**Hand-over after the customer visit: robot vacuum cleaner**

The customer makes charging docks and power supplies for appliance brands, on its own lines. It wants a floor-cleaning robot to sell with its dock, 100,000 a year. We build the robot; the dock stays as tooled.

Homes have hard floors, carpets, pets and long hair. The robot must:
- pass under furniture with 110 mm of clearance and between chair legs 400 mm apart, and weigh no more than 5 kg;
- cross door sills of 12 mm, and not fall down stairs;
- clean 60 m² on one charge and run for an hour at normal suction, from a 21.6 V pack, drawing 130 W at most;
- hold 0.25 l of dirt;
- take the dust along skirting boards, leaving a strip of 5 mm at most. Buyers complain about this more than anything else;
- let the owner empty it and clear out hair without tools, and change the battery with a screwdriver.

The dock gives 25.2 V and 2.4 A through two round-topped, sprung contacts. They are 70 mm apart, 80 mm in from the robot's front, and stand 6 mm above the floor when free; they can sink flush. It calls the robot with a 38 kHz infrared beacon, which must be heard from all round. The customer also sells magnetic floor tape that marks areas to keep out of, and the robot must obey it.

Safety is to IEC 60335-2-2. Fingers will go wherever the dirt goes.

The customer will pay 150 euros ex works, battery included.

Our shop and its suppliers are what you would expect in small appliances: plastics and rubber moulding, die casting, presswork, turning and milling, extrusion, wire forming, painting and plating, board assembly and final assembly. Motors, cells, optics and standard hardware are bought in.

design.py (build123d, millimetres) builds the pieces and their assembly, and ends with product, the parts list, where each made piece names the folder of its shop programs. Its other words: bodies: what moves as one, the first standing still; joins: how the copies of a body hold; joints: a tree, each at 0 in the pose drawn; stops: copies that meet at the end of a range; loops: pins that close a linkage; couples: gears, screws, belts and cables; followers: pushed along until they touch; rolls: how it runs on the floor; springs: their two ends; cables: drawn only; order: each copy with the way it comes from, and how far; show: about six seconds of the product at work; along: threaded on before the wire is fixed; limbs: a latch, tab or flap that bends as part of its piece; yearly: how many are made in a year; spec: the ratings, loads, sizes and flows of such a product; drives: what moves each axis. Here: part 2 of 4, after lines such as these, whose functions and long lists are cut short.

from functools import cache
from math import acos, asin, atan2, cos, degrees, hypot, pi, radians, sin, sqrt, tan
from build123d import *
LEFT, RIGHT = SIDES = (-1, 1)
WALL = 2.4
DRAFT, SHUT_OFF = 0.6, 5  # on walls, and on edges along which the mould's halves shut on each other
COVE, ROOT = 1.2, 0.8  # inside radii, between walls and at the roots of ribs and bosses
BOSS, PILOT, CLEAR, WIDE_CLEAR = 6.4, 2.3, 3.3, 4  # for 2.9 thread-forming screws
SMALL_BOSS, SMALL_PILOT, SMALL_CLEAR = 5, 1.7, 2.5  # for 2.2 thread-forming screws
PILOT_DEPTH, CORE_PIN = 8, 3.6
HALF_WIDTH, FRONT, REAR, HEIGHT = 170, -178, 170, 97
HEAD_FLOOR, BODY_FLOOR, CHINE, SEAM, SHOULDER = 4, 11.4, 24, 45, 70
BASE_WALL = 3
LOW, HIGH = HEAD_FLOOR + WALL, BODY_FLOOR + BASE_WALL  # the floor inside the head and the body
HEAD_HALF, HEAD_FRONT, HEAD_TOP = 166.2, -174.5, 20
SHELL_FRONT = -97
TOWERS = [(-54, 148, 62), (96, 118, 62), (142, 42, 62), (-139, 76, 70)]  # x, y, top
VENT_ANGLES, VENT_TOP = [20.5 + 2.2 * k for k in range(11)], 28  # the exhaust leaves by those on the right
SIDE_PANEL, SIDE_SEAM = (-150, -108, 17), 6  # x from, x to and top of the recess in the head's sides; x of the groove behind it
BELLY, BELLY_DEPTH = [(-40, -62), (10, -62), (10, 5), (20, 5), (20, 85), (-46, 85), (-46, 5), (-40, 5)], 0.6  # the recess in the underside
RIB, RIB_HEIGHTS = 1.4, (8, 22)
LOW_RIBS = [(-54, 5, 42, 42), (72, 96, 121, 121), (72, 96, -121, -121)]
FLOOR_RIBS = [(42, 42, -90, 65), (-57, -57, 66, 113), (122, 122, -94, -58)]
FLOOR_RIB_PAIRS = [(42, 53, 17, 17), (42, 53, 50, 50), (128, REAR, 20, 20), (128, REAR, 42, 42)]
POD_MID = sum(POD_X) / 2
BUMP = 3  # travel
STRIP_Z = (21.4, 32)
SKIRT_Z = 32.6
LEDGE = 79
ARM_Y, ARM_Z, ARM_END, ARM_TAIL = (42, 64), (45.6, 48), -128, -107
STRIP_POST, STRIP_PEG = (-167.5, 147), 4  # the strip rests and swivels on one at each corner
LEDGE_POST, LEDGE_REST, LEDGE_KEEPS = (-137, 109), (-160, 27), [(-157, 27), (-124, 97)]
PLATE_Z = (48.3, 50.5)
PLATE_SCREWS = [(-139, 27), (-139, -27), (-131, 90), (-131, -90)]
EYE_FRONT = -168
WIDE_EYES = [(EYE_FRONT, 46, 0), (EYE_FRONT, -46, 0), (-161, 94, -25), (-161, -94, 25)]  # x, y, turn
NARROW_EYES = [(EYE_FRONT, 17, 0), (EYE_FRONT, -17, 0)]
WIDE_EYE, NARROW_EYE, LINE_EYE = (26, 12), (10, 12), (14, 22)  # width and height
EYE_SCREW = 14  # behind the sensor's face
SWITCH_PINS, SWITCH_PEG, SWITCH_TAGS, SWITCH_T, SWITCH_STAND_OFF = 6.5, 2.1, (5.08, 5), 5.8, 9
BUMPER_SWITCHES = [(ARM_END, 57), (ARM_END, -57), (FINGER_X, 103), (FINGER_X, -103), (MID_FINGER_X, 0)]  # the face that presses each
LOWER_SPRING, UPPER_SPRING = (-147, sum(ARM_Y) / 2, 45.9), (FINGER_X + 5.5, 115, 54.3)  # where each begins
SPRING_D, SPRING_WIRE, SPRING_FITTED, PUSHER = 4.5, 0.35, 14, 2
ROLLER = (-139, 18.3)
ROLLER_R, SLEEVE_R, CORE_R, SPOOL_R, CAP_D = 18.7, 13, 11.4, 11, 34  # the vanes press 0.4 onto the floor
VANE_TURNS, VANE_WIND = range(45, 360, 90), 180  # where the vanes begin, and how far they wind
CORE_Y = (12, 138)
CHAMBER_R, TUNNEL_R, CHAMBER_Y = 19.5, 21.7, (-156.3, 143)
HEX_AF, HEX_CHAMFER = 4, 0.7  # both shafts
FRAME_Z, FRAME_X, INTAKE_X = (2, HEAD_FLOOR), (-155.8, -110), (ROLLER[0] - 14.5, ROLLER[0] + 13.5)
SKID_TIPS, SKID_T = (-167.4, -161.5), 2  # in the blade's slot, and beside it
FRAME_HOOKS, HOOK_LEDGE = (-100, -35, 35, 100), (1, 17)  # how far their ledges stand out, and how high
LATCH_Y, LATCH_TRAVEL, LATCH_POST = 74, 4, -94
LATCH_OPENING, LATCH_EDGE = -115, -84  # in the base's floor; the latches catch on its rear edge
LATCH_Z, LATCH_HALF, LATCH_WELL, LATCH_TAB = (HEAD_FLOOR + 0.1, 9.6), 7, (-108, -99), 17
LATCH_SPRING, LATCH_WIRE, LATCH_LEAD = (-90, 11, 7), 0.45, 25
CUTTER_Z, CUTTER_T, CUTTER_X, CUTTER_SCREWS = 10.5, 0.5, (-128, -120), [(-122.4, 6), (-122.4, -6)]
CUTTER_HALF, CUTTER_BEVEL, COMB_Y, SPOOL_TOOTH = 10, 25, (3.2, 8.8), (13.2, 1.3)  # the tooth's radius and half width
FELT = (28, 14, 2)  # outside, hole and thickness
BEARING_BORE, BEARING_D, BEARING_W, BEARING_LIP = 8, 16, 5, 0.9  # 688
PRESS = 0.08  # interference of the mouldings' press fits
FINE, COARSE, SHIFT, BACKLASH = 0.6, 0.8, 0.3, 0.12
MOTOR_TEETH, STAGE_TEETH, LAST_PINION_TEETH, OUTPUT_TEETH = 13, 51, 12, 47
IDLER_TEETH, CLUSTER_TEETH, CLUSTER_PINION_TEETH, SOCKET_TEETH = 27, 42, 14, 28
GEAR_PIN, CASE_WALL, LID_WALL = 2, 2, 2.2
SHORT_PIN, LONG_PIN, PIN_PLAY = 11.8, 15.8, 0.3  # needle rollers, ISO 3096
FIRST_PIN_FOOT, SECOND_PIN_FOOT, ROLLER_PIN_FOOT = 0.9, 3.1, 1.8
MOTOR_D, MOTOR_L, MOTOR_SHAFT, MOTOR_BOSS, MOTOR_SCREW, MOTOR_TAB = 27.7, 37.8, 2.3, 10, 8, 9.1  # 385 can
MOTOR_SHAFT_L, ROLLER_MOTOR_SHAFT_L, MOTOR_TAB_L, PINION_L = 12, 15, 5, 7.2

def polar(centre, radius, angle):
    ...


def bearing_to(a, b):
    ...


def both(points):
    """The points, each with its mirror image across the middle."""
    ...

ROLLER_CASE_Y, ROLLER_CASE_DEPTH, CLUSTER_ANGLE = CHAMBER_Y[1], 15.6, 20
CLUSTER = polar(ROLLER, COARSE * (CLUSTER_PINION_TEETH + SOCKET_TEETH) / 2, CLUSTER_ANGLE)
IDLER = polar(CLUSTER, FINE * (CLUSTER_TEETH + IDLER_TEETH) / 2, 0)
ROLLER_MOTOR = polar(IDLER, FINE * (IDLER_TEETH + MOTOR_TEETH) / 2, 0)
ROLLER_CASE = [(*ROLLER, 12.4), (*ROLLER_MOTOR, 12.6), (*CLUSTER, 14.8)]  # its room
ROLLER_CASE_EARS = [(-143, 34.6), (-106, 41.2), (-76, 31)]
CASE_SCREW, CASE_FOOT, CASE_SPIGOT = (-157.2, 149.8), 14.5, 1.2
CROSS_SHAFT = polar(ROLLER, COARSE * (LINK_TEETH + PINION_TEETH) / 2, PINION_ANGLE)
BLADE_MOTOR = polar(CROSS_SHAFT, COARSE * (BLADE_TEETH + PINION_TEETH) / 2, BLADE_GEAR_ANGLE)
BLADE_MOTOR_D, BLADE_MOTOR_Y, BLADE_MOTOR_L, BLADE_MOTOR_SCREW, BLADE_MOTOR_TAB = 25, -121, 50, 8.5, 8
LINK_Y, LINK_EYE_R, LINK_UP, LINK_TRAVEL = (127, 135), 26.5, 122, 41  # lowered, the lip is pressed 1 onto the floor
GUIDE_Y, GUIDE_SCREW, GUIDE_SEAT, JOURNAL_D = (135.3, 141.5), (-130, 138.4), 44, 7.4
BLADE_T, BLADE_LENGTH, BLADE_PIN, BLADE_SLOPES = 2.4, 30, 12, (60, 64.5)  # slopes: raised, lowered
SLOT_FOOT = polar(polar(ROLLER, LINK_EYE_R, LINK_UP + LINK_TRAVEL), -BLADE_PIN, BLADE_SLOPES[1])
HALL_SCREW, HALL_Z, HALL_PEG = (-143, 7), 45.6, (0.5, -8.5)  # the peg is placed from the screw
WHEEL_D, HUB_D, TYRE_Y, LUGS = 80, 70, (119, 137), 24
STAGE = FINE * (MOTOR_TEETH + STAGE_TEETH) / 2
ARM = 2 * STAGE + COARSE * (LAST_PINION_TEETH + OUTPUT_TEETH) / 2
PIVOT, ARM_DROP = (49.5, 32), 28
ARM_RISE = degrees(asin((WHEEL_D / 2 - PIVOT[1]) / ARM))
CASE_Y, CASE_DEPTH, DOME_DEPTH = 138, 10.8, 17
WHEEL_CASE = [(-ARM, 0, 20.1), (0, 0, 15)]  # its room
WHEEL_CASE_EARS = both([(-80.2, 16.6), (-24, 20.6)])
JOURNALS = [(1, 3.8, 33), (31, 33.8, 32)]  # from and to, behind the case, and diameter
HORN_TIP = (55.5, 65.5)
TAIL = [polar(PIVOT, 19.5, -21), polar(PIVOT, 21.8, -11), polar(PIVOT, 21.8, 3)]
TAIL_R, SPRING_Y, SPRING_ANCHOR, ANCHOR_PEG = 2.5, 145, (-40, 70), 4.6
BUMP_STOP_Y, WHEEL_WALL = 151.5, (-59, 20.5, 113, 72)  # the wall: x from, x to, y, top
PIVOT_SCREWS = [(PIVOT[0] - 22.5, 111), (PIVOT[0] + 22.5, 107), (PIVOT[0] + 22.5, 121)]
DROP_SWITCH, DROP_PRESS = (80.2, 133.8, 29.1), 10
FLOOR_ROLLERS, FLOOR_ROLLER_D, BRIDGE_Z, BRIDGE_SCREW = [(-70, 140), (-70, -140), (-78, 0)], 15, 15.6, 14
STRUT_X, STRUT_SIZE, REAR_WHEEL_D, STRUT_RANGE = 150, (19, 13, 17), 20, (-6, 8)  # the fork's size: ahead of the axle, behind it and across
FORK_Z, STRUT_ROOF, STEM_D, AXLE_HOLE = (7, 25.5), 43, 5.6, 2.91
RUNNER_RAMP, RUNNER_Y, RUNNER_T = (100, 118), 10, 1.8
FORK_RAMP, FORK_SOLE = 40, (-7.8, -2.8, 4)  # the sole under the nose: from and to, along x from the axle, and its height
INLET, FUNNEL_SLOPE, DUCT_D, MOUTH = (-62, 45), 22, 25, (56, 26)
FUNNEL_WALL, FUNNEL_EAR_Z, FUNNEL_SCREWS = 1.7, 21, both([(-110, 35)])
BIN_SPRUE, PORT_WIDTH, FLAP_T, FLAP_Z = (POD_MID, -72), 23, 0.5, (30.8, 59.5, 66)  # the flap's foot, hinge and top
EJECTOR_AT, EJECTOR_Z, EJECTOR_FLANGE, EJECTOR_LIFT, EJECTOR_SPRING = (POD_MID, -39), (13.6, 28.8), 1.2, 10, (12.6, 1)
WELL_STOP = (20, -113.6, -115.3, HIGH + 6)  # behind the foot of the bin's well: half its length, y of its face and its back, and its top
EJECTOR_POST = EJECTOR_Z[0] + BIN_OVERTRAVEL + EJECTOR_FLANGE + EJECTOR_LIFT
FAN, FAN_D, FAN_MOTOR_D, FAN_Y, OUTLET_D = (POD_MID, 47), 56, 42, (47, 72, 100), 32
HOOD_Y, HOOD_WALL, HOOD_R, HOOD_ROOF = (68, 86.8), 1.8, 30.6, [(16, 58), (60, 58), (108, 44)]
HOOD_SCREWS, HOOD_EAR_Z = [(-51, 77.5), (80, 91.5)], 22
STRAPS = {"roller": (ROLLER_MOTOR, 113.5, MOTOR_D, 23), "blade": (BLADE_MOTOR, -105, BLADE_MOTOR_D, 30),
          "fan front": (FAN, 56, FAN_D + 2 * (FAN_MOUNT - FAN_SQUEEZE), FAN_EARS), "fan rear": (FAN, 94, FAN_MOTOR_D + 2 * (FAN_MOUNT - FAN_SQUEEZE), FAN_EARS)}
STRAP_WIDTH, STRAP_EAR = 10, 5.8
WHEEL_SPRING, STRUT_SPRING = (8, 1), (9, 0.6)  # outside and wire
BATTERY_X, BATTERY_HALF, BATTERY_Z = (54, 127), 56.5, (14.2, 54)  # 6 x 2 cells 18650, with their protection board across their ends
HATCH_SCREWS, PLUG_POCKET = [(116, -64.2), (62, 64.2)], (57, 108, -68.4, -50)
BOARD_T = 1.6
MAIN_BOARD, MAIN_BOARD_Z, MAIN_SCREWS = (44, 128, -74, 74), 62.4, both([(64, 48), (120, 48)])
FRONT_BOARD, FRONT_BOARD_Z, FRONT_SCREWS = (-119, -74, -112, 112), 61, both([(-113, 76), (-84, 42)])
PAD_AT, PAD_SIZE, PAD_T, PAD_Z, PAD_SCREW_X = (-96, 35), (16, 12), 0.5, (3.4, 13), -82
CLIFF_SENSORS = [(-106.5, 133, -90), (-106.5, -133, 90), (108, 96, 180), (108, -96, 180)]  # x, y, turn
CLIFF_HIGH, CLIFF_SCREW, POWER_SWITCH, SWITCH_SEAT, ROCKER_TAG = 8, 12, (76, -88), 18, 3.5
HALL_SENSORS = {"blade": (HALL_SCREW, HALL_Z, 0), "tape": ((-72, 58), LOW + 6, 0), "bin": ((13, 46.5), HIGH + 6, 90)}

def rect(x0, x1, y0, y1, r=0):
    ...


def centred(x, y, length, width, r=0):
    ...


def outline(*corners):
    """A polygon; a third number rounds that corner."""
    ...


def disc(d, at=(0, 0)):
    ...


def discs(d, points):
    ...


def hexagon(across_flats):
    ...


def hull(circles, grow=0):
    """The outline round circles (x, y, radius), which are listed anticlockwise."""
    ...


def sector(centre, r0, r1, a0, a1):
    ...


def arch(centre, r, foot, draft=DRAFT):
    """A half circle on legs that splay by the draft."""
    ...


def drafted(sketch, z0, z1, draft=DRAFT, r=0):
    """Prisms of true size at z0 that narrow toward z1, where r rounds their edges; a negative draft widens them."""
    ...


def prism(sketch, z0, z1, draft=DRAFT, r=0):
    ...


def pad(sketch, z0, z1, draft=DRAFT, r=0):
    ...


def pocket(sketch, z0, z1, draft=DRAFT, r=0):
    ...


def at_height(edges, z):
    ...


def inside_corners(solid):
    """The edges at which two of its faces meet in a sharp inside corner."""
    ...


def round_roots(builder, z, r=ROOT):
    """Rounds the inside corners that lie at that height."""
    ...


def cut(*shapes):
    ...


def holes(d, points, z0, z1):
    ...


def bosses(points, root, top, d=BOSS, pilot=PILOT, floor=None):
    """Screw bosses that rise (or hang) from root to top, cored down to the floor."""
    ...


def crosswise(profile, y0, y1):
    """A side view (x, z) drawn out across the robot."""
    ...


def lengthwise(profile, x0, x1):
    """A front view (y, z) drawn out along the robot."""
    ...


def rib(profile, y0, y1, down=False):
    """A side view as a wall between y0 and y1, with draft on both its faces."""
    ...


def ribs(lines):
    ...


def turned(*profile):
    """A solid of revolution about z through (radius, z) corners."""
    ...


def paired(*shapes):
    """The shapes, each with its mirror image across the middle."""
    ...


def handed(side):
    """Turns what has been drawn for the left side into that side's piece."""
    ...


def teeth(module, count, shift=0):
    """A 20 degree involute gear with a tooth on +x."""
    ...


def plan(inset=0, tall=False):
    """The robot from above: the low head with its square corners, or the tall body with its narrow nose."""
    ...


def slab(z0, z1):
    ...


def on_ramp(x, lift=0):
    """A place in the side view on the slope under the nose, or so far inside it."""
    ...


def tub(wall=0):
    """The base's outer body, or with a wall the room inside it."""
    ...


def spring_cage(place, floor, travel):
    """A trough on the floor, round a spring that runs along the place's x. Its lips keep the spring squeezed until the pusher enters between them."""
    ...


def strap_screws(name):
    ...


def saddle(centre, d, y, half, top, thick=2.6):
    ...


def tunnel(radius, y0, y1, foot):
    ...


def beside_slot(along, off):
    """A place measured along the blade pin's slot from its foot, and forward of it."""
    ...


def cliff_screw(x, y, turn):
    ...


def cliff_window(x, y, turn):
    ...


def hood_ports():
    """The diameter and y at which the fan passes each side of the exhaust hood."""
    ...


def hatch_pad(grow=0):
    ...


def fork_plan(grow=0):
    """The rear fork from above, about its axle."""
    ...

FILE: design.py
def fork_guide_plan(grow):
    """The same in its place, drawn out square into the battery box's rear wall."""
    _, behind, width = STRUT_SIZE
    x0, x1, y = BATTERY_X[1] + 1, STRUT_X + behind + grow, width / 2 + grow
    return outline((x0, -y), (x1, -y, 5 + grow), (x1, y, 5 + grow), (x0, y))


def hall_place(name):
    at, z, turn = HALL_SENSORS[name]
    return Pos(*at, z) * Rot(0, 0, turn)


def base_bosses():
    """Each screw boss of the base: where, the height of its top and of its pilot's floor."""
    roof = ROLLER[1] + TUNNEL_R
    return [(strap_screws(name), STRAPS[name][3], HIGH if "fan" in name else LOW) for name in STRAPS] + [
        (both(PIVOT_SCREWS), PIVOT[1], HIGH), (HOOD_SCREWS, HOOD_EAR_Z, HIGH), (FUNNEL_SCREWS, FUNNEL_EAR_Z, LOW),
        ([(x, y + side * BRIDGE_SCREW) for x, y in FLOOR_ROLLERS for side in SIDES], BRIDGE_Z, LOW),
        (both([(PAD_SCREW_X, PAD_AT[1])]), PAD_Z[1], LOW), ([cliff_screw(*at) for at in CLIFF_SENSORS[:2]] + [HALL_SENSORS["tape"][0]], LOW + 6, LOW - 1.2),
        ([cliff_screw(*at) for at in CLIFF_SENSORS[2:]] + [HALL_SENSORS["bin"][0]], HIGH + 6, HIGH - 1.2), (HATCH_SCREWS, HIGH + 7, BODY_FLOOR), ([CASE_SCREW], CASE_FOOT, LOW + 1),
        (PLATE_SCREWS, PLATE_Z[0], roof), (both([GUIDE_SCREW]), GUIDE_SEAT, roof - 7), ([HALL_SCREW], HALL_Z, roof - 1.6)]


def vents():
    return drafted(paired(*[Rot(0, 0, a) * rect(158, 176, -2, 2) for a in VENT_ANGLES]), BODY_FLOOR - 1, VENT_TOP)


def tower_bore(top):
    """The screw's way up a tower, its hole, and the socket for the shell's post."""
    head, socket = 3.3, BOSS / 2 + 0.65
    return turned((0, 0), (head + (top - WALL) * tan(radians(DRAFT)), 0), (head, top - WALL), (WIDE_CLEAR / 2, top - WALL), (WIDE_CLEAR / 2, top), (socket, top), (socket, top + 2), (0, top + 2))


def base_walls():
    """The chamber, boxes, towers, bosses, ribs and saddles on the base's floor."""
    x0, x1 = BATTERY_X
    with BuildPart() as walls:
        add(tunnel(TUNNEL_R, CHAMBER_Y[0] - 2.2, CHAMBER_Y[1], HEAD_FLOOR + 1))
        pad(discs(10.4, both([t[:2] for t in TOWERS[:3]])), HEAD_FLOOR, TOWERS[0][2] + 1.5)
        pad(discs(10, both([TOWERS[3][:2]])), ROLLER[1], TOWERS[3][2] + 1.5)
        add([post for points, top, _ in base_bosses() if top < GUIDE_SEAT for post in drafted(discs(BOSS, points), top, HEAD_FLOOR, -DRAFT)])
        # Battery box, its hatch's rebate and the power switch's recess
        pad(hatch_pad(), BODY_FLOOR, HIGH + 2.2)
        pad(centred(*POWER_SWITCH, 30, 24, 4), BODY_FLOOR, SWITCH_SEAT + WALL)
        pad(rect(x0 - 2.8, x1 + 2.8, -BATTERY_HALF - 2.8, BATTERY_HALF + 2.8, 5), HIGH, BATTERY_Z[1] + 2.2, r=COVE + 2.2)
        pad(rect(*[edge + way * 2.2 for edge, way in zip(PLUG_POCKET, SIDES * 2)], 4), HIGH, BATTERY_Z[1] + 2.2)
        pad(discs(BOSS, MAIN_SCREWS), MAIN_BOARD_Z, BATTERY_Z[1], -DRAFT)
        pad(fork_guide_plan(2.5), BODY_FLOOR, FORK_Z[1] + STRUT_RANGE[1] + 2.2)
        pad(disc(15.6, (STRUT_X, 0)), FORK_Z[1], STRUT_ROOF + WALL)
        for plans, height in zip((ribs(LOW_RIBS), ribs(FLOOR_RIBS) + paired(*ribs(FLOOR_RIB_PAIRS))), RIB_HEIGHTS):
            pad(plans, HIGH + height, HEAD_FLOOR, -DRAFT)
        pad(ribs([(*WHEEL_WALL[:3], WHEEL_WALL[2])]), WHEEL_WALL[3], HEAD_FLOOR, -DRAFT)  # keeps the leads off the right tyre
        # Saddles of the motors, the fan and the wheel arms
        add([saddle(at, d, y, d / 2 + STRAP_EAR, top) for at, y, d, top in STRAPS.values()])
        add([saddle(ROLLER_MOTOR, MOTOR_D, 124, 11, 17), saddle(BLADE_MOTOR, BLADE_MOTOR_D, -93, 12, 28)])
        for near, far, d in JOURNALS:
            seat = outline((PIVOT[0] - 16.8, BODY_FLOOR), (PIVOT[0] + 21.2, BODY_FLOOR), (PIVOT[0] + 21, PIVOT[1]), (PIVOT[0], PIVOT[1]), (PIVOT[0] - 12, 24), (PIVOT[0] - 16.6, 24))
            add(paired(rib(seat - disc(d + 0.4, PIVOT), CASE_Y - far + 0.2, CASE_Y - near - 0.2)))
        add([saddle(FAN, d + 0.8, y, d / 2 + 0.1, FAN[1] - 9, HOOD_WALL) for d, y in hood_ports()])  # close the exhaust hood under the fan
        cut(slab(0, CHINE + 14) - tub(1.2))
    return walls.part


def wall_root(edge):
    """False for the chamber's ends in the nose, and for the floor's own blunt edge at the tail."""
    x, _, z = edge.center()
    return x < STRUT_X and (x > INTAKE_X[1] or z > SKIRT_Z)


def base_supports():
    """The ribs that hold the wheel arms and the cross shaft, and the short bosses on the chamber."""
    seat = outline((-124, 28), (-118, HEAD_FLOOR), (CROSS_SHAFT[0] + 6.5, HEAD_FLOOR), (CROSS_SHAFT[0] + 6.1, CROSS_SHAFT[1]), (-123.8, CROSS_SHAFT[1])) - disc(JOURNAL_D + 0.4, CROSS_SHAFT)
    with BuildPart() as supports:
        pad(paired(rect(PIVOT[0] + 5, PIVOT[0] + 7.2, CASE_Y + CASE_DEPTH + LID_WALL + 0.4, HEAD_HALF)), PIVOT[1] + 4, BODY_FLOOR, -DRAFT)  # keeps the wheel arm in
        add(paired(rib(seat, GUIDE_Y[0], GUIDE_Y[0] + 3)))
        add([post for points, top, _ in base_bosses() if top > GUIDE_SEAT for post in drafted(discs(BOSS, points), top, ROLLER[1] + 10, -DRAFT)])
        cut(slab(0, CHINE + 14) - tub(1.2))
    return supports.part


def base_fittings():
    """The stops, pegs and guides that stand between them."""
    with BuildPart() as fittings:
        # The wheel arms' tails rest on posts, behind which the drop switches stand
        pad(paired(rect(TAIL[0][0] - 1.2, TAIL[0][0] + 2, CASE_Y - 2, CASE_Y + 3)), TAIL[0][1] - TAIL_R, BODY_FLOOR, -DRAFT)
        pad(paired(centred(*DROP_SWITCH[:2], 2.6, 11), centred(DROP_SWITCH[0] - 1.5, DROP_SWITCH[1], 6, 1.8)), DROP_SWITCH[2], BODY_FLOOR, -DRAFT)
        pad(discs(SWITCH_PEG, both([(DROP_SWITCH[0], DROP_SWITCH[1] + end * SWITCH_PINS / 2) for end in SIDES])), DROP_SWITCH[2], DROP_SWITCH[2] + 3, 0)
        # The wheel springs hook over pegs, and pull their hooks down onto the buttresses under these
        pad(paired(rect(TOWERS[0][0] + 3, SPRING_ANCHOR[0] - 2, SPRING_Y - 1.1, SPRING_Y + 1.1)), TOWERS[0][2] - 2, HEAD_FLOOR, -DRAFT)
        pad(paired(rect(TOWERS[0][0] + 4.6, SPRING_ANCHOR[0] - 2, SPRING_Y - 1.3, SPRING_Y + 1.3)), SPRING_ANCHOR[1] - WHEEL_SPRING[1] / 2, HEAD_FLOOR, -DRAFT)
        pad(paired(disc(ANCHOR_PEG, (SPRING_ANCHOR[0] - ANCHOR_PEG / 2, SPRING_Y))), SPRING_ANCHOR[1] + 4.2, HEAD_FLOOR, -DRAFT)
        # A stop with a lead-in backs the bin well's left wall, against which the ejector cocks the latched bin
        half, face, back, top = WELL_STOP
        pad(rect(POD_MID - half, POD_MID + half, back, face), HIGH - 0.5, top)
        cut(lengthwise(outline((face, top - 2), (face, top), (face - 0.9, top)), POD_MID - half, POD_MID + half))
        # Cradles of the floor rollers, and the pegs that clock the Hall sensors
        pad([centred(x, y, 9, 22) for x, y in FLOOR_ROLLERS], FLOOR_ROLLER_D / 2, HEAD_FLOOR, -DRAFT)
        for name in HALL_SENSORS:
            x, y, z = (hall_place(name) * Pos(*HALL_PEG)).position
            pad(disc(3.6, (x, y)), z, z - 7.5, -DRAFT)
            pad(disc(2, (x, y)), z, z + BOARD_T, 0)
        # On the chamber: bosses of the blade's guides, ramps for its pins and guides of the links
        pad(discs(BOSS, both([GUIDE_SCREW])), GUIDE_SEAT, ROLLER[1] + 10, -DRAFT)
        ramp = outline(beside_slot(-2.4, -1.4), on_ramp(-169.5), on_ramp(-159), (-156, 26), beside_slot(20, -1.4))
        add(paired(rib(ramp, GUIDE_Y[0] + 0.4, GUIDE_Y[0] + 3.2), rib(arch(ROLLER, TUNNEL_R + 2, HEAD_FLOOR) & rect(-143, 0, 0, 50), LINK_Y[0] - 2.5, LINK_Y[0] - 0.2)))
        # For the lower bumper: rails, seats of its springs, and the posts at its corners
        pad(paired(*[centred(ROLLER[0] + 1.5, y, 11, 2) for y in (ARM_Y[0] + 4, ARM_Y[1] - 4)]), ARM_Z[0] - 0.2, ROLLER[1] + 10, -DRAFT)
        start, y, z = LOWER_SPRING
        pad(paired(rect(start + BUMP + 0.6, start + SPRING_FITTED + 1, y - 1.5, y + 1.5)), z - SPRING_D / 2, ROLLER[1] + 10, -DRAFT)
        pad(paired(rect(ROLLER[0] - RIB / 2, ROLLER[0] + RIB / 2, ARM_Y[0] + 4, ARM_Y[1] - 4)), z - SPRING_D / 2 - 1, ROLLER[1] + 10, -DRAFT)
        pad(paired(rect(start + SPRING_FITTED, start + SPRING_FITTED + 1.8, y - 2, y + 2)), ARM_Z[1], ROLLER[1] + 10, -DRAFT)
        pad(paired(centred(*STRIP_POST, 2, 9)), STRIP_Z[1] - 2.1, HEAD_FLOOR, -DRAFT)
        pad(paired(disc(STRIP_PEG, STRIP_POST)), STRIP_Z[1], HEAD_FLOOR, -DRAFT)
        cut(slab(0, CHINE + 14) - tub(1.2))
    return fittings.part


def make_base():
    x0, x1 = BATTERY_X
    wall_x = ROLLER[0] - TUNNEL_R
    with BuildPart() as base:
        add(tub())
        fillet(at_height(inside_corners(base.part), BODY_FLOOR).sort_by(SortBy.LENGTH)[-1], WALL)  # at the top of the ramp
        pad(fork_guide_plan(2.5) & rect(x1 + 4.5, REAR, -20, 20), FORK_Z[0] + 1, CHINE, -2)  # the rear wheel's guard
        pad(disc(32, FLOOR_ROLLERS[2]), HEAD_FLOOR, HEAD_FLOOR - 1.2, 68)  # and the middle roller's
        cut(*[groove - tub(0.4) for groove in drafted(paired(centred(SIDE_SEAM, HALF_WIDTH, 0.9, 6)), BODY_FLOOR, SEAM + 1, 0)])
        pocket(paired(rect(*SIDE_PANEL[:2], HEAD_HALF - 0.6, HALF_WIDTH)), SIDE_PANEL[2], 0, -DRAFT)
        pocket(outline(*[(*corner, 2.5) for corner in BELLY]), BODY_FLOOR, BODY_FLOOR + BELLY_DEPTH, 45)
        cut(tub(BASE_WALL))
        pocket(rect(-200, SHELL_FRONT - 10, -200, 200), HEAD_TOP, SEAM + 1, -SHUT_OFF)
        pocket(rect(-200, SHELL_FRONT - 1.3, -200, 200), STRIP_Z[1], SEAM + 1, -SHUT_OFF)
        pad((plan(1.35) - plan(BASE_WALL)) & rect(-8, 200, -200, 200), SEAM, SEAM + 2, 0)  # lip under the shell
        # The blade's slot, and the bar in front of it
        cut(prism(rect(FRONT, wall_x + 0.5, -GUIDE_Y[0], GUIDE_Y[0]), HEAD_TOP + 1, 0, -DRAFT) - prism(rect(-200, HEAD_FRONT + 2.2, -200, 200), HEAD_TOP + 1, 14.5))
        add(base_walls())
        new = set(base.edges(Select.LAST))
        fillet([edge for edge in inside_corners(base.part) if edge in new and wall_root(edge)], ROOT)
        for _, _, y, _ in FLOOR_RIB_PAIRS[2:]:  # where these meet the tail's wall
            upright = inside_corners(base.part).filter_by(lambda edge: abs((edge % 0.5).Z) > 0.5)
            fillet(upright.filter_by(lambda edge: edge.center().X > STRUT_X and abs(abs(edge.center().Y) - y) < RIB), ROOT)
        add(base_supports())
        new = set(base.edges(Select.LAST))
        fillet([edge for edge in inside_corners(base.part) if edge in new and edge.length > 8], ROOT)
        add(base_fittings())
        cut(*paired(crosswise(hull([(*SLOT_FOOT, BLADE_T / 2), (*beside_slot(5, 0.3), BLADE_T / 2 + 0.5), (*beside_slot(3, 2.3), BLADE_T / 2)]), GUIDE_Y[0] - 1, GUIDE_Y[1])))  # the blade's pins bottom here
        pad([centred(wall_x, y, 2 * HOOK_LEDGE[0], 8) for y in FRAME_HOOKS], HOOK_LEDGE[1], HEAD_FLOOR + 2, -DRAFT)  # the frame's hooks snap over these
        cut(rib(outline(on_ramp(INTAKE_X[0], SKID_T), on_ramp(SKID_TIPS[1] - 0.5, SKID_T), (SKID_TIPS[1] - 0.7, 0), (INTAKE_X[0], 0)), -CHAMBER_Y[1] - 0.4, CHAMBER_Y[1] + 0.4))  # seat of the frame's skid
        # Roller chamber, the way to the funnel, and room for the roller's gear case
        chamber = tunnel(CHAMBER_R, CHAMBER_Y[0], CHAMBER_Y[1] + 0.5, HEAD_FLOOR - 1).solid()
        cut(chamber.fillet(COVE, chamber.faces().sort_by(Axis.Y)[0].edges().sort_by(Axis.Z)[1:]))
        cut(rib(arch(ROLLER, CHAMBER_R, HEAD_FLOOR - 1, SHUT_OFF), CHAMBER_Y[1] - 1.5, CHAMBER_Y[1] + 0.5))  # its open end flares
        pocket(rect(-122, -116, -MOUTH[0] / 2 + 3, MOUTH[0] / 2 - 3), 8.8, 40, -SHUT_OFF)
        pocket([rect(-160, -111, CHAMBER_Y[1], CHAMBER_Y[1] + 3.4), rect(-150, -111, CHAMBER_Y[1], 163.4)], HEAD_FLOOR - 1, LOW + 3, 0)
        # Battery bay, rear wheel's guide, towers for the shell's screws
        pocket([rect(x0 - 4.7, x1 + 3.7, -69.7, 69.7, 4)], BODY_FLOOR - 1, BATTERY_Z[0], 0)
        pocket(rect(x0 - 0.6, x1 + 0.6, -BATTERY_HALF - 0.6, BATTERY_HALF + 0.6, 3), BODY_FLOOR, BATTERY_Z[1], r=COVE)
        pocket(rect(*PLUG_POCKET[:3], PLUG_POCKET[3] - 4, 2), BATTERY_Z[0], BATTERY_Z[1] + 3)  # the pack's plug lies here, and is drawn out to be parted
        pocket(centred(*POWER_SWITCH, 25, 19, 2), BODY_FLOOR - 1, SWITCH_SEAT, r=COVE)
        pocket(Pos(STRUT_X, 0) * fork_plan(0.35), FORK_Z[0], FORK_Z[1] + STRUT_RANGE[1], r=COVE)
        pocket(fork_guide_plan(0.35), FORK_Z[0], BATTERY_Z[0])
        pocket(disc(11.4, (STRUT_X, 0)), FORK_Z[1], STRUT_ROOF, r=ROOT)
        holes(STEM_D + 0.6, [(STRUT_X, 0)], STRUT_ROOF, STRUT_ROOF + WALL)
        cut(*[Pos(x, y) * tower_bore(top) for x, y, top in both(TOWERS)])
        cut(*[core for points, top, floor in base_bosses() + [(MAIN_SCREWS, MAIN_BOARD_Z, BATTERY_Z[1] + 1.2)]
              for core in drafted(discs(PILOT, points), top, max(floor, top - PILOT_DEPTH), 0)])
        cut(*[core for points, top, floor in base_bosses() if top - floor > PILOT_DEPTH + 5 and top < GUIDE_SEAT  # tall bosses are cored from below
              for core in drafted(discs(CORE_PIN - 0.4, points), top - PILOT_DEPTH - 2, 0, -1)])
        # Openings in the floor
        wheel = outline((-52, 115.5), (32.4, 115.5), (32.4, 137.2), (54, 137.2), (54, 151.5), (40, 151.5), (40, 153.5), (24, 153.5), (24, 158), (-36.5, 158), (-36.5, 139.2), (-52, 139.2))
        pocket(paired(wheel), BODY_FLOOR - 2, HIGH + 0.6, 0)
        pocket([centred(*POWER_SWITCH, 19.1, 12.8)], HIGH + 2, HIGH + 7, 0)
        pocket([cliff_window(*at) for at in CLIFF_SENSORS[2:]], BODY_FLOOR - 1, HIGH + 1, 0)
        pocket([cliff_window(*at) for at in CLIFF_SENSORS[:2]] + [centred(x, y, FLOOR_ROLLER_D + 1.4, 11.2) for x, y in FLOOR_ROLLERS]
               + paired(centred(*PAD_AT, PAD_SIZE[0] + 0.6, PAD_SIZE[1] + 0.6)) + [rect(LATCH_OPENING, LATCH_EDGE, side * LATCH_Y - 9.6, side * LATCH_Y + 15.6) for side in SIDES],
               HEAD_FLOOR - 2, FLOOR_ROLLER_D / 2 + 0.5, 0)
        cut(*[crosswise(disc(3.4, (x, FLOOR_ROLLER_D / 2)), y - 9.2, y + 9.2) for x, y in FLOOR_ROLLERS])
        holes(9, [BIN_SPRUE], HIGH - 0.6, HIGH + 1)  # under the bin's sprue
        pocket(disc(EJECTOR_SPRING[0] + 0.8, EJECTOR_AT), HIGH, EJECTOR_Z[0])  # seat and post of the bin's ejector
        bosses([EJECTOR_AT], EJECTOR_Z[0], EJECTOR_POST, d=5.4)
        cut(*vents())
    return base.part


def make_battery_hatch():
    x0, x1 = BATTERY_X
    with BuildPart() as hatch:
        pad(rect(x0 - 4.2, x1 + 3.2, -69.2, 69.2, 3.5), BATTERY_Z[0], BODY_FLOOR)
        holes(CLEAR, HATCH_SCREWS, BODY_FLOOR, BATTERY_Z[0])
        pad([rect(x0, x1, y - 0.7, y + 0.7) for y in (-40, 0, 40)], BATTERY_Z[0], BATTERY_Z[0] + 0.8)
        runner = outline((RUNNER_RAMP[0], BODY_FLOOR), (RUNNER_RAMP[1], FORK_Z[0], 10), (x1 + 2.6, FORK_Z[0], ROOT), (x1 + 2.8, BODY_FLOOR))
        add(paired(rib(runner, RUNNER_Y - RUNNER_T / 2, RUNNER_Y + RUNNER_T / 2, down=True)))
    return hatch.part


def make_strap(name):
    (_, axis), y, d, ear = STRAPS[name]
    r, foot, reach, face = d / 2, ear - axis, d / 2 + STRAP_EAR, BLADE_MOTOR_Y - y
    with BuildPart() as strap:
        add(rib(arch((0, 0), r + 2.2, foot), -STRAP_WIDTH / 2, STRAP_WIDTH / 2))
        if name == "roller":  # a hook reaches over the gear case and keeps it against the chamber
            lid = ROLLER_CASE_Y + ROLLER_CASE_DEPTH + LID_WALL - y + 0.1
            add(lengthwise(outline((0, r), (lid - 19, r + 1.4), (lid, r + 1.4), (lid + 0.1, r - 4), (lid + 2.3, r - 4), (lid + 2.15, r + 3.6), (0, r + 2.1)), -6, 6) & prism(rect(-5, 5, 0, 60), r - 4, r + 4))
        if name == "blade":  # a hood, with two lugs to which the motor is screwed
            add(rib(arch((0, 0), r + 2.2, foot), face - 0.5, 0))
            pocket(rect(-20, 20, face - 1, face + 0.2), 3.2, 20, -DRAFT)
        pad(centred(0, 0, 2 * reach + 7.4, STRAP_WIDTH - 1, 3), foot, foot + WALL)
        cut(crosswise(arch((0, 0), r, foot - 1), -2 * STRAP_WIDTH, STRAP_WIDTH))
        if name == "blade":
            pad([rect(side * 4.4, side * (r + 1.7), face - WALL, face) for side in SIDES], foot, 3.2, 0)
            cut(*[crosswise(arch((side * BLADE_MOTOR_SCREW, 0), CLEAR / 2, foot - 1), face - WALL - 1, face + 1) for side in SIDES])
        holes(CLEAR, [(-reach, 0), (reach, 0)], foot, foot + WALL)
    return strap.part


def eye_screw(x, y, turn):
    return polar((x, y), EYE_SCREW, turn)


EYES = WIDE_EYES + NARROW_EYES + [(EYE_FRONT, 0, 0)]
EYE_SIZES = [WIDE_EYE] * len(WIDE_EYES) + [NARROW_EYE] * len(NARROW_EYES) + [LINE_EYE]

def make_front_deck():
    z0, z1 = PLATE_Z
    half = [(EYE_FRONT - 0.5, 78, 6), (-155, 106, 6), (-136, 121, 6), (-103, 121, 3), (-103, 87, 3), (-78, 60, 3), (-78, 34, 3), (-106, 34, 3)]
    with BuildPart() as deck:
        pad(outline(*half, *[(x, -y, r) for x, y, r in half[::-1]]), z0, z1, 0)
        # The lower bumper's arms stop on the rear edges of these windows, before their switches bottom
        pocket(paired(rect(ARM_END - 3, ARM_END + BUMP, ARM_Y[0] - 1, ARM_Y[1] + 1), disc(11, TOWERS[3][:2])) + discs(CLEAR, PLATE_SCREWS) + [disc(7, HALL_SCREW)], z0, z1, 0)
        bosses([eye_screw(*eye) for eye in EYES], z1, z1 + 6)
        holes(PILOT, [eye_screw(*eye) for eye in EYES], z1 + 6, z0 + 1)
        bosses(FRONT_SCREWS, z1, FRONT_BOARD_Z)
        pad([Pos(x, y) * Rot(0, 0, turn) * centred(6, side * (width / 2 + 0.8), 7, RIB) for (x, y, turn), (width, _) in zip(EYES, EYE_SIZES) for side in SIDES], z1, z1 + 4)  # these aim the sensors
        for at in both([UPPER_SPRING]):
            spring_cage(Pos(*at), z1, BUMP)
        pad([disc(SWITCH_PEG, (x + SWITCH_STAND_OFF, y + side * SWITCH_PINS / 2)) for x, y in BUMPER_SWITCHES for side in SIDES], z1, z1 + 3, 0)
        # The upper bumper's ledge slides on these posts
        pad(paired(centred(*LEDGE_POST, 13, 3.1), centred(*LEDGE_REST, 12, 2)), LEDGE - 2.4, z1, -DRAFT)
        pad(paired(centred(*LEDGE_POST, 2, 9)), LEDGE - 2.4, z1, -DRAFT)
        pad(paired(centred(*LEDGE_POST, 7.9, 3, 1)), LEDGE - 2.4, LEDGE, 0)
    return deck.part


# ---------------------------------------------------------------- Gear cases and gears

def ear_plans(room, ears):
    inward = lambda ear: bearing_to(ear, min(room, key=lambda circle: hypot(circle[0] - ear[0], circle[1] - ear[1])))
    return [hull([(*ear, SMALL_BOSS / 2), (*polar(ear, 3, inward(ear)), SMALL_BOSS / 2 + 0.6)]) for ear in ears]


def gear_tub(room, depth, ears):
    pad([hull(room, CASE_WALL)] + ear_plans(room, ears), 0, depth)
    pocket(hull(room), depth, CASE_WALL, r=CASE_WALL / 2)
    holes(SMALL_PILOT, ears, depth, depth - 7)
    pocket(discs(2, ears), 0, depth - 8.4)


def bearing_seat(at):
    top, r = BEARING_LIP + BEARING_W, (BEARING_D - PRESS) / 2
    pad(disc(BEARING_D + 3.6, at), top, 1, -DRAFT)
    cut(Pos(*at) * turned((0, -1), (6.7, -1), (6.7, BEARING_LIP), (r, BEARING_LIP), (r, top - 0.4), (r + 0.4, top), (0, top)))


def motor_seat(at):
    holes(MOTOR_BOSS + 0.1, [at], 0, CASE_WALL)
    holes(2.8, [(at[0], at[1] + side * MOTOR_SCREW) for side in SIDES], 0, CASE_WALL)


def pin_seat(at, root, top, floor):
    """A gear's pin lies trapped between blind holes in the case and the lid, each with a lead-in."""
    r, way = GEAR_PIN / 2 + 0.015, 1 if floor > top else -1
    pad(disc(5.2, at), top, root, -DRAFT)
    cut(Pos(*at) * turned((0, top), (r + 0.3, top), (r, top + way * 0.3), (r, floor), (0, floor)))


def lid_pin_seat(at, root, top, foot):
    """For a long pin, whose end lies in a pip on the lid's outside."""
    floor = foot + LONG_PIN + PIN_PLAY
    pad(disc(5, at), root, floor + 1.1)
    pin_seat(at, root, top, floor)


def gear_lid(room, depth, ears, lip_from):
    pad([hull(room, CASE_WALL)] + ear_plans(room, ears), depth, depth + LID_WALL, 0)
    pad((hull(room, -0.2) - hull(room, -1.2)) & rect(lip_from, 100, -50, 50), depth, depth - 1.4, 0)  # laps into the case
    holes(SMALL_CLEAR, ears, depth, depth + LID_WALL)


def on_arm(point):
    """A place in the side view, seen from the wheel arm: u along it from the pivot, v across it."""
    return polar((0, 0), hypot(point[0] - PIVOT[0], point[1] - PIVOT[1]), bearing_to(PIVOT, point) + ARM_RISE)


def make_wheel_case(side=LEFT):
    (_, _, near_d), (_, end, far_d) = JOURNALS
    horn, tail = on_arm(HORN_TIP), [on_arm(point) for point in TAIL]
    root = lambda tip: polar((0, 0), 14, bearing_to((0, 0), tip))
    with BuildPart() as case:
        pad([hull([(*root(horn), 5), (*horn, 3.5)]), hull([(*root(tail[1]), 5), *[(*point, TAIL_R) for point in tail]])], 0, 2.8, 0)
        pad(disc(4, horn), 2.8, SPRING_Y - CASE_Y + 3.5)
        pad(hull([(*horn, 1.9), (horn[0] + 2.8, horn[1], 1.2)]), SPRING_Y - CASE_Y + 1.5, SPRING_Y - CASE_Y + 3.5, 0)  # a barb keeps the spring's hook on
        pocket(rect(horn[0] + 0.1, horn[0] + 6, horn[1] - 2.1, horn[1] + 2.1) - disc(4.02, horn), 0, 2.8, 0)
        gear_tub(WHEEL_CASE, CASE_DEPTH, WHEEL_CASE_EARS)
        add(turned((0, 0), (0, 1), (near_d / 2, 1), (near_d / 2, 0), (far_d / 2 - 0.05, -end), (MOTOR_D / 2 + 0.6, -end), (MOTOR_D / 2 + 0.2, 0, CASE_WALL / 2)))
        bearing_seat((-ARM, 0))
        motor_seat((0, 0))
        pin_seat((-STAGE, 0), 1, 3.6, FIRST_PIN_FOOT)
        pin_seat((-2 * STAGE, 0), 1, 6.1, SECOND_PIN_FOOT)
        round_roots(case, CASE_WALL)
        handed(side)
    return case.part


def make_wheel_case_lid():
    bulge, top = [WHEEL_CASE[0], (-2 * STAGE, 0, 6.6)], DOME_DEPTH + LID_WALL
    with BuildPart() as lid:
        gear_lid(WHEEL_CASE, CASE_DEPTH, WHEEL_CASE_EARS, -44)
        pad(hull(bulge, CASE_WALL - 0.1), CASE_DEPTH + 1, top)
        fillet(lid.faces().sort_by(Axis.Z)[-1].edges(), 1.5)
        pocket(hull(bulge), CASE_DEPTH, DOME_DEPTH, r=ROOT)
        pad([disc(5.2, (-STAGE, 0)), disc(7)], CASE_DEPTH + 1, CASE_DEPTH + 3.1)
        pocket(disc(MOTOR_SHAFT + 1.2), CASE_DEPTH, MOTOR_SHAFT_L + 0.6)
        pin_seat((-STAGE, 0), CASE_DEPTH + 0.5, 10.5, FIRST_PIN_FOOT + SHORT_PIN + PIN_PLAY)
        lid_pin_seat((-2 * STAGE, 0), DOME_DEPTH + 0.5, 16.8, SECOND_PIN_FOOT)
        pad(disc(10, (-ARM, 0)), 13.7, DOME_DEPTH + 0.5, -DRAFT)
        holes(6.25, [(-ARM, 0)], 13.7, DOME_DEPTH + 0.6)
    return lid.part


def make_motor_pinion():
    with BuildPart() as pinion:
        pad(teeth(FINE, MOTOR_TEETH, SHIFT), 0, PINION_L, 0)
        cut(turned((0, 0), (1.5, 0), ((MOTOR_SHAFT - PRESS) / 2, 0.4), ((MOTOR_SHAFT - PRESS) / 2, PINION_L), (0, PINION_L)))
    return pinion.part


def make_cluster(wheel, wheel_width, pinion, length, recess=0):
    """A wheel and a pinion, or a plain hub, in one, to run greased on a pin."""
    with BuildPart() as gear:
        pad(teeth(*wheel), 0, wheel_width, 0)
        if pinion:
            pad(teeth(*pinion), wheel_width, length, 0)
        else:
            pad(disc(5.6), wheel_width, length)
        if recess:
            holes(5.9, [(0, 0)], 0, recess)
        holes(GEAR_PIN + 0.15, [(0, 0)], 0, length)
    return gear.part


def make_first_gear():
    return make_cluster((FINE, STAGE_TEETH, -SHIFT), 3.2, (FINE, MOTOR_TEETH, SHIFT), 7.7, recess=1.2)


def make_second_gear():
    return make_cluster((FINE, STAGE_TEETH, -SHIFT), 3.8, (COARSE, LAST_PINION_TEETH, SHIFT), 10.3)


def make_idler_gear():
    return make_cluster((FINE, IDLER_TEETH, -SHIFT), 3.5, None, 8)


def make_cluster_gear():
    return make_cluster((FINE, CLUSTER_TEETH, SHIFT), 3.5, (COARSE, CLUSTER_PINION_TEETH), 9.1)


def make_output_gear():
    top = BEARING_LIP + BEARING_W
    with BuildPart() as gear:
        pad(teeth(COARSE, OUTPUT_TEETH, -SHIFT), 11, 16.6, 0)
        pocket(disc(31), 16.6, 13.4)
        pad(disc(6), 13.4, DOME_DEPTH + 0.3, 0)
        pad(disc(10.2), top, 11, -DRAFT)
        pad(disc(BEARING_BORE + PRESS), top, BEARING_LIP, 0)
        pad(hexagon(6.6), BEARING_LIP, -10)
        pocket(disc(PILOT + 0.1), -10, -1)
        pocket(disc(3.4), DOME_DEPTH + 0.3, 1.5)
    return gear.part


def hub_rim():
    keys = [Rot(0, 0, a) * rect(HUB_D / 2 - 1, HUB_D / 2 + 0.9, -2, 2) for a in range(30, 390, 60)]
    return drafted([disc(HUB_D)] + keys, TYRE_Y[0] - CASE_Y, TYRE_Y[1] - CASE_Y)


def make_wheel_hub():
    inner, outer = TYRE_Y[0] - CASE_Y, TYRE_Y[1] - CASE_Y
    with BuildPart() as hub:
        add(hub_rim())
        pad(disc(HUB_D + 3.6), inner, inner - 1.2, 0)
        pocket(disc(HUB_D - 4.4), inner - 1.2, outer - 6, r=COVE)
        pocket(disc(50), outer - 6, outer - WALL, r=COVE)
        pocket(disc(64.8) - disc(54.8), outer, outer - 3.8, r=COVE)
        pad(disc(11.4), outer - 2, -13)
        round_roots(hub, outer - WALL, COVE)
        pad([Rot(0, 0, a) * rect(5, 25.6, -0.8, 0.8) for a in range(0, 360, 60)], outer - 2, outer - 5.6)
        pad(disc(10.2), outer, BEARING_LIP, 0)
        pocket(hexagon(6.7), BEARING_LIP, -10.6)
        holes(CLEAR, [(0, 0)], -13, -10)
    return hub.part


def make_tyre():
    inner, outer = TYRE_Y[0] - CASE_Y, TYRE_Y[1] - CASE_Y
    pitch = 360 / LUGS
    with BuildPart() as tyre:
        pad(disc(WHEEL_D - 4), inner, outer, 0)
        for row, edge in enumerate((inner, outer)):
            pad([sector((0, 0), WHEEL_D / 2 - 3, WHEEL_D / 2, pitch * (k + row / 2 - 0.32), pitch * (k + row / 2 + 0.32)) for k in range(LUGS)], (inner + outer) / 2, edge, 0)
        cut(*hub_rim())
    return tyre.part


def make_pivot_cap(side=RIGHT):
    x, z = PIVOT
    y0, y1 = CASE_Y - JOURNALS[1][1] - 2.4, CASE_Y - JOURNALS[0][0] - 0.2
    stop_x, stop_z = polar(PIVOT, hypot(TAIL[2][0] - x, TAIL[2][1] - z), bearing_to(PIVOT, TAIL[2]) + ARM_DROP)
    with BuildPart() as cap:
        add(rib(arch(PIVOT, 19.4, z - 0.01) & rect(0, 100, z, 100), y0, y1))
        pad([rect(x - 26.2, x, 107.4, 114.6, 3), rect(x, x + 26.2, 103.2, 124.8, 3)], z, z + WALL)
        pad(rect(stop_x - 1.4, stop_x + 1.4, 124, y1 - 0.3), z, stop_z + TAIL_R + 6)  # the arm's tail rises to this stop
        pocket(rect(stop_x - 1.6, stop_x + 1.6, y1 - 0.7, y1 + 1), z, stop_z + TAIL_R)
        pad(rect(stop_x - 1.1, stop_x + 1.1, y1 - 2, CASE_Y + 3), stop_z + TAIL_R, stop_z + TAIL_R + 6)
        cut(rib(arch(PIVOT, 17.4, z - 1), CASE_Y - JOURNALS[1][0] - 0.2, y1 - 2.4))
        cut(*[crosswise(arch(PIVOT, d / 2 + 0.2, z - 1), CASE_Y - far - 0.3, CASE_Y - near + 0.3) for near, far, d in JOURNALS])
        cut(crosswise(arch(PIVOT, 15, z - 1), y0 - 1, y0 + 3))
        holes(CLEAR, PIVOT_SCREWS, z, z + WALL)
        handed(-side)
    return cap.part


# ---------------------------------------------------------------- Free wheels

def make_floor_roller():
    r = FLOOR_ROLLER_D / 2
    with BuildPart() as roller:
        add(turned((0, -8.8), (1.5, -8.8), (1.55, -5.2), (2.6, -5.2), (2.7, -1), (r - 1.9, -1), (r - 1.8, -5), (r - 0.6, -5), (r, 0), (r - 0.6, 5), (r - 1.8, 5), (r - 1.9, 1), (2.7, 1), (2.6, 5.2), (1.55, 5.2), (1.5, 8.8), (0, 8.8)))
    return roller.part


def make_roller_bridge():
    axle = FLOOR_ROLLER_D / 2
    with BuildPart() as bridge:
        pad(centred(0, 0, 9, 2 * BRIDGE_SCREW + 7, 3), BRIDGE_Z, BRIDGE_Z + 2.2, 0)
        pad(paired(rect(-4, 4, 5.4, 8.8)), axle, BRIDGE_Z, -DRAFT)
        cut(crosswise(disc(3.4, (0, axle)), -10, 10))
        holes(CLEAR, both([(0, BRIDGE_SCREW)]), BRIDGE_Z, BRIDGE_Z + 2.2)
    return bridge.part


def make_rear_wheel():
    r = REAR_WHEEL_D / 2
    with BuildPart() as wheel:
        add(turned((1.6, -5.5), (3.3, -5.5), (3.4, -1), (r - 2.3, -1), (r - 2.2, -5.2), (r - 0.7, -5.2), (r, 0), (r - 0.7, 5.2), (r - 2.2, 5.2), (r - 2.3, 1), (3.4, 1), (3.3, 5.5), (1.6, 5.5)))
    return wheel.part


def make_rear_fork():
    (ahead, behind, width), (z0, z1), (toe, heel, sole) = STRUT_SIZE, FORK_Z, FORK_SOLE
    top = STRUT_ROOF + WALL - STRUT_RANGE[0]
    nose = polar((toe, sole), ahead, 180 - FORK_RAMP)
    with BuildPart() as fork:
        pad(fork_plan(), sole, z1, r=2 * COVE)
        pocket(rect(2 - ahead, behind - 2, -6.1, 6.1, 2), sole, z1 - WALL, r=COVE)
        cut(crosswise(outline(nose, (toe, sole), (heel, sole), (-heel, z0), (behind + 1, z0), (behind + 1, 0), (nose[0], 0)), -width, width))
        bosses([(0, 0)], z1, top, d=STEM_D, floor=top - 8)
        pocket(disc(3), z1 - WALL, top - 10, 1)
        cut(crosswise(disc(AXLE_HOLE, (0, REAR_WHEEL_D / 2)), -width, width))
    return fork.part


# ---------------------------------------------------------------- Roller

def from_roller(points):
    return [(x - ROLLER[0], z - ROLLER[1], *rest) for x, z, *rest in points]


def make_roller_case():
    cluster, idler, motor = from_roller([CLUSTER, IDLER, ROLLER_MOTOR])
    above_frame = rect(-30, 30, LOW + 0.2 - ROLLER[1], 30)
    (x, foot), slot = from_roller([(CASE_SCREW[0], CASE_FOOT)])[0], CASE_SCREW[1] - ROLLER_CASE_Y
    with BuildPart() as case:
        pad(disc(2 * TUNNEL_R - 1) & above_frame, 0, CASE_WALL, 0)  # closes the chamber
        pad(sector((0, 0), CHAMBER_R - 1.8, CHAMBER_R - 0.15, -10, 190), 0, -CASE_SPIGOT, 0)  # spigot into the chamber
        pad(rect(x - 3, x + 5, foot, foot + 2.2), 1, slot + 3)  # a forked foot, screwed to the base
        pocket(centred(x, foot + 1.1, CLEAR, 4), slot - CLEAR / 2, slot + 4, -DRAFT)
        gear_tub(from_roller(ROLLER_CASE), ROLLER_CASE_DEPTH, from_roller(ROLLER_CASE_EARS))
        bearing_seat((0, 0))
        motor_seat(motor)
        pin_seat(cluster, 1, 5.9, ROLLER_PIN_FOOT)
        pin_seat(idler, 1, 7, ROLLER_PIN_FOOT)
        handed(RIGHT)
    return case.part


def make_roller_case_lid():
    top = ROLLER_CASE_DEPTH
    with BuildPart() as lid:
        gear_lid(from_roller(ROLLER_CASE), top, from_roller(ROLLER_CASE_EARS), -100)
        for at in from_roller([CLUSTER, IDLER]):
            lid_pin_seat(at, top + 0.5, top - 0.2, ROLLER_PIN_FOOT)
        pad(disc(3.4), 11.5, top, -DRAFT)  # keeps the socket gear in
        handed(RIGHT)
    return lid.part


def make_socket_gear():
    top = BEARING_LIP + BEARING_W
    with BuildPart() as gear:
        pad(teeth(COARSE, SOCKET_TEETH), 6.3, 11.3, 0)
        pocket(disc(16.4) - disc(8), 11.3, 8.6)
        pad(disc(10.2), top, 6.3, 0)
        pad(disc(BEARING_BORE + PRESS), top, 0.5, 0)
        pocket(hexagon(HEX_AF + 0.2), 0.5, 8.5)
    return gear.part


def sleeve_rib(grow=0):
    """A straight rib inside the roller's sleeve, or the core's slot for it."""
    return rect(9.2 - grow, CORE_R + 0.6, -1.5 - grow, 1.5 + grow)


def make_roller_core():
    quarters = [Rot(0, 0, a) for a in VANE_TURNS]
    webs = [turn * web for turn in quarters for web in (rect(0, CORE_R, -0.8, 0.8), rect(7.6, CORE_R, -3.1, 3.1))]
    with BuildPart() as core:
        pad(disc(2 * CORE_R), 0, CORE_Y[1] - CORE_Y[0], 0)
        pocket([disc(2 * CORE_R - 3.2) - disc(8.2) - webs, hexagon(HEX_AF + 0.1)] + [turn * sleeve_rib(0.05) for turn in quarters], 0, CORE_Y[1] - CORE_Y[0], 0)
    return core.part


def make_roller_sleeve(side=LEFT):
    """The outer ends of its vanes lead, so that they push hair toward the spool."""
    length, gap = CORE_Y[1] - CORE_Y[0], 0.3  # the vanes' ends bend freely beside the caps
    section = rect(SLEEVE_R - 0.6, ROLLER_R, -0.7, 0.7).outer_wire()
    vane = lambda start: Solid.make_loft([Pos(0, 0, gap + (length - 2 * gap) * a / VANE_WIND) * Rot(0, 0, start - side * a) * section for a in range(0, VANE_WIND + 1, 10)])
    with BuildPart() as sleeve:
        pad(disc(2 * SLEEVE_R) - disc(2 * CORE_R + 0.1), 0, length, 0)
        pad([Rot(0, 0, a) * sleeve_rib() for a in VANE_TURNS], 0, length, 0)
        add([vane(a) for a in VANE_TURNS])
    return sleeve.part


def make_roller_spool():
    with BuildPart() as spool:
        for end in (-CORE_Y[0], CORE_Y[0]):
            pad(disc(2 * SPOOL_R), 0, end)
            pad([Rot(0, 0, a) * rect(SPOOL_R - 1, SPOOL_TOOTH[0], -0.9, 0.9) for a in range(0, 360, 90)], 0, end / CORE_Y[0] * SPOOL_TOOTH[1])  # lift the hair that winds up here onto the cutter
            pocket(disc(2 * SPOOL_R - 4), end, end / 8, r=COVE)
        pocket(hexagon(HEX_AF + 0.1), -2, 2, 0)
    return spool.part


def make_roller_cap(journal=False):
    with BuildPart() as cap:
        pad(disc(CAP_D), 0, 2.8, 0)
        if journal:
            pad(disc(10.2), 2.8, 5 + BEARING_LIP)
            pad(disc(BEARING_BORE + PRESS), 5 + BEARING_LIP, 5 + BEARING_LIP + BEARING_W, 0)
            pocket(hexagon(HEX_AF + 0.1), 5 + BEARING_LIP + BEARING_W, 2.8)
        pocket(hexagon(HEX_AF - PRESS), 0, 2.8, 0)
    return cap.part


def make_felt_guard():
    with BuildPart() as felt:
        pad(disc(FELT[0]) - disc(FELT[1]), 0, FELT[2], 0)
    return felt.part


def make_idle_block():
    foot = HEAD_FLOOR - ROLLER[1]
    with BuildPart() as block:
        pad(disc(2 * CHAMBER_R - 0.3) & rect(-30, 30, foot, 30), 0, 7, r=ROOT)
        pocket(disc(2 * CHAMBER_R - 4.3) & rect(-30, 30, foot + 2, 30), 7, CASE_WALL)
        fillet(inside_corners(block.part), CASE_WALL / 2)
        bearing_seat((0, 0))
        round_roots(block, CASE_WALL)
    return block.part


def make_hex_shaft(length):
    with BuildPart() as shaft:
        pad(hexagon(HEX_AF), 0, length, 0)
        r = HEX_AF / sqrt(3) + 0.1
        add(turned((0, 0), (r - HEX_CHAMFER, 0), (r, HEX_CHAMFER), (r, length - HEX_CHAMFER), (r - HEX_CHAMFER, length), (0, length)), mode=Mode.INTERSECT)
    return shaft.part


def make_roller_frame():
    (x0, x1), (z0, z1), (lip, edge) = FRAME_X, FRAME_Z, (INTAKE_X[0] - 0.5, CUTTER_X[0])
    ledge, top = ROLLER[0] - TUNNEL_R - HOOK_LEDGE[0], HOOK_LEDGE[1]
    skid = lambda tip, lean: outline(on_ramp(lip), on_ramp(tip), on_ramp(tip + lean, SKID_T), on_ramp(lip - 0.5, SKID_T), (lip, z1))
    hook = outline(on_ramp(ledge - 1.5, 1), on_ramp(ledge - 0.2, 1), (ledge - 0.1, top + 0.1), (ledge + 0.75, top + 0.1), (ledge + 0.75, top + 0.6), (ledge - 0.3, top + 2.5), (ledge - 0.8, top + 2.5), (ledge - 1.3, top + 1.2))
    tooth = outline((edge + 3, z1 - 1), (edge + 5, z1 - 1), (edge + 4.9, CUTTER_Z - 0.1), (edge - 0.2, CUTTER_Z - 0.1), (edge - 0.3, CUTTER_Z + 1.5), (edge - 1.1, CUTTER_Z + 1.5), (edge - 1.8, CUTTER_Z + 0.6), (edge - 1.9, CUTTER_Z - 1.5))
    tabs = [corner for y in (-LATCH_Y, LATCH_Y) for corner in ((x1, y - LATCH_TAB, 2), (LATCH_EDGE + 4, y - LATCH_TAB, 5), (LATCH_EDGE + 4, y + LATCH_TAB, 5), (x1, y + LATCH_TAB, 2))]
    with BuildPart() as frame:
        pad(outline((x0, -161, 3), (x1, -161, 3), *tabs, (x1, 163.4, 3), (x0, 163.4, 3)), z1, z0, 20)
        cut(crosswise(outline(on_ramp(x0 - 1), on_ramp(INTAKE_X[0] + 1), (x0 - 1, 0)), -170, 170))
        add([rib(skid(SKID_TIPS[0], 0.9), -LINK_Y[1], LINK_Y[1]), rib(skid(SKID_TIPS[1], 0.1), -CHAMBER_Y[1], CHAMBER_Y[1])])
        pocket(rect(*INTAKE_X, -CORE_Y[1] - 3.5, CORE_Y[1] + 3.5, 3), z0, z1, 0)
        pocket([rect(ledge - 0.2, ledge + 1.4, y - 10, y + 10) for y in FRAME_HOOKS], z0, top, 0)  # so that each hook stands on a strip that twists
        pocket(centred(ROLLER[0], ROLLER_CASE_Y + 9, 10, 19), z1, z1 - 0.4, 0)  # under the gear case
        pad(centred(ROLLER[0] + CHAMBER_R - 0.85, 0, 1.6, 278), z1, z1 + 4)  # seals it in the chamber
        pad(centred(ROLLER[0], -151.3, 24, 2.2), z1, z1 + 8)  # keeps the roller in its socket
        add([rib(hook, y - 3, y + 3) for y in FRAME_HOOKS])
        add(paired(*[rib(tooth, y - 0.8, y + 0.8) for y in COMB_Y]))  # a comb keeps fingers off the cutter
        bosses(CUTTER_SCREWS, z1, CUTTER_Z, SMALL_BOSS, SMALL_PILOT, floor=z1 - 0.8)
        for y in (-LATCH_Y, LATCH_Y):  # each latch's finger slot, guide, spring cage and post
            pocket(rect(LATCH_WELL[0] - LATCH_TRAVEL, LATCH_WELL[1], y - 5.5, y + 5.5, 2), z1, z0, -20)
            pad(rect(LATCH_WELL[0], LATCH_EDGE - 2, y - LATCH_HALF - 1.8, y - LATCH_HALF - 0.2), z1, LATCH_Z[1])
            pad(rect(LATCH_OPENING + 0.1, LATCH_OPENING + 2, y + LATCH_HALF + 1, y + 14.5), z1, LOW)  # keeps the hooks on their ledges until the tabs are lifted
            spring_cage(Pos(0, y) * Pos(*LATCH_SPRING) * Rot(0, 0, 180), z1, LATCH_TRAVEL)
            bosses([(LATCH_POST, y)], z1, LATCH_Z[1] + 0.2, d=5.4, floor=z1 - 0.8)
    return frame.part


def make_frame_latch():
    """It slides on the roller frame, so that the finger that frees it also lifts the frame."""
    (z0, z1), (x, y, axis), heel, tip = LATCH_Z, LATCH_SPRING, LATCH_EDGE - 0.5, LATCH_EDGE + 2.5
    roof, crest = axis + SPRING_D / 2 + 0.25, LOW + 0.9 + (tip - heel + 0.6) / tan(radians(LATCH_LEAD))
    side = outline((LATCH_WELL[0] - 1.6, z0), (heel - 0.1, z0), (heel, LOW + 0.1), (tip, LOW + 0.1), (tip, LOW + 0.9), (heel - 0.6, crest), (heel - 2.2, crest), (heel - 2.4, z1), (LATCH_WELL[0] - 1.5, z1))
    with BuildPart() as latch:
        add(rib(side, -LATCH_HALF, LATCH_HALF))
        pocket(rect(heel - 3, tip, -4.4, 4.4), z1, crest + 1, -DRAFT)  # leaves two fins as the lead-in
        pocket(rect(*LATCH_WELL, -5.5, 5.5, 2), z0, z1 - 1.6)  # the finger's well
        pocket(paired(rect(LATCH_WELL[1] + 1.5, heel - 1.6, 4.3, 5.6)), z0, z1 - 1.6)
        pocket(centred(LATCH_POST + LATCH_TRAVEL / 2, 0, 5.6 + LATCH_TRAVEL, 5.8, 2.7), z0, z1, -DRAFT)
        pad(rect(x - 12, heel - 1, LATCH_HALF - 2, y + PUSHER / 2 + 0.1), roof, roof + 2)  # roofs the spring
        add(rib(outline((x + 0.6, z0), (heel - 1.2, z0), (heel - 1.1, roof), (x - 0.04, roof), (x, z0 + 0.7)), y - PUSHER / 2, y + PUSHER / 2, down=True))
    return latch.part


def make_hair_cutter():
    x0, x1 = CUTTER_X
    with BuildPart() as cutter:
        pad(rect(x0, x1, -CUTTER_HALF, CUTTER_HALF, 0.5), 0, CUTTER_T, 0)
        cut(crosswise(outline((x0, 0), (x0 + CUTTER_T / tan(radians(CUTTER_BEVEL)), CUTTER_T), (x0, CUTTER_T)), -CUTTER_HALF - 1, CUTTER_HALF + 1))
        holes(SMALL_CLEAR, CUTTER_SCREWS, 0, CUTTER_T)
    return cutter.part


# ---------------------------------------------------------------- Edge blade

def make_blade_carrier():
    """x runs from the eye's pin to the lip; the front face is -z."""
    t, shoulder = BLADE_T / 2, LINK_Y[0] - 0.3
    with BuildPart() as carrier:
        pad([rect(-2, 4, -shoulder, shoulder), rect(3.4, 21, -LINK_Y[1], LINK_Y[1])], -t, t, 0)
        add(paired(crosswise(disc(BLADE_T - 0.02), shoulder - 1, LINK_Y[1] - 0.2), crosswise(disc(BLADE_T - 0.02, (BLADE_PIN, 0)), LINK_Y[1] - 1, GUIDE_Y[1] - 1)))
        pocket(rect(14, 22, -140, 140), -t, 0, 0)  # rebate for the lip
        pad([rect(7, 8.6, -shoulder, shoulder), disc(7, (0.5, 0))], -t, -t - 1.8)
        holes(4.05, [(0.5, 0)], -t - 1.8, -t + 0.2)
    return carrier.part


def make_blade_lip():
    with BuildPart() as lip:
        pad(rect(14, BLADE_LENGTH, -LINK_Y[1], LINK_Y[1]), 0, BLADE_T / 2, 0)
    return lip.part
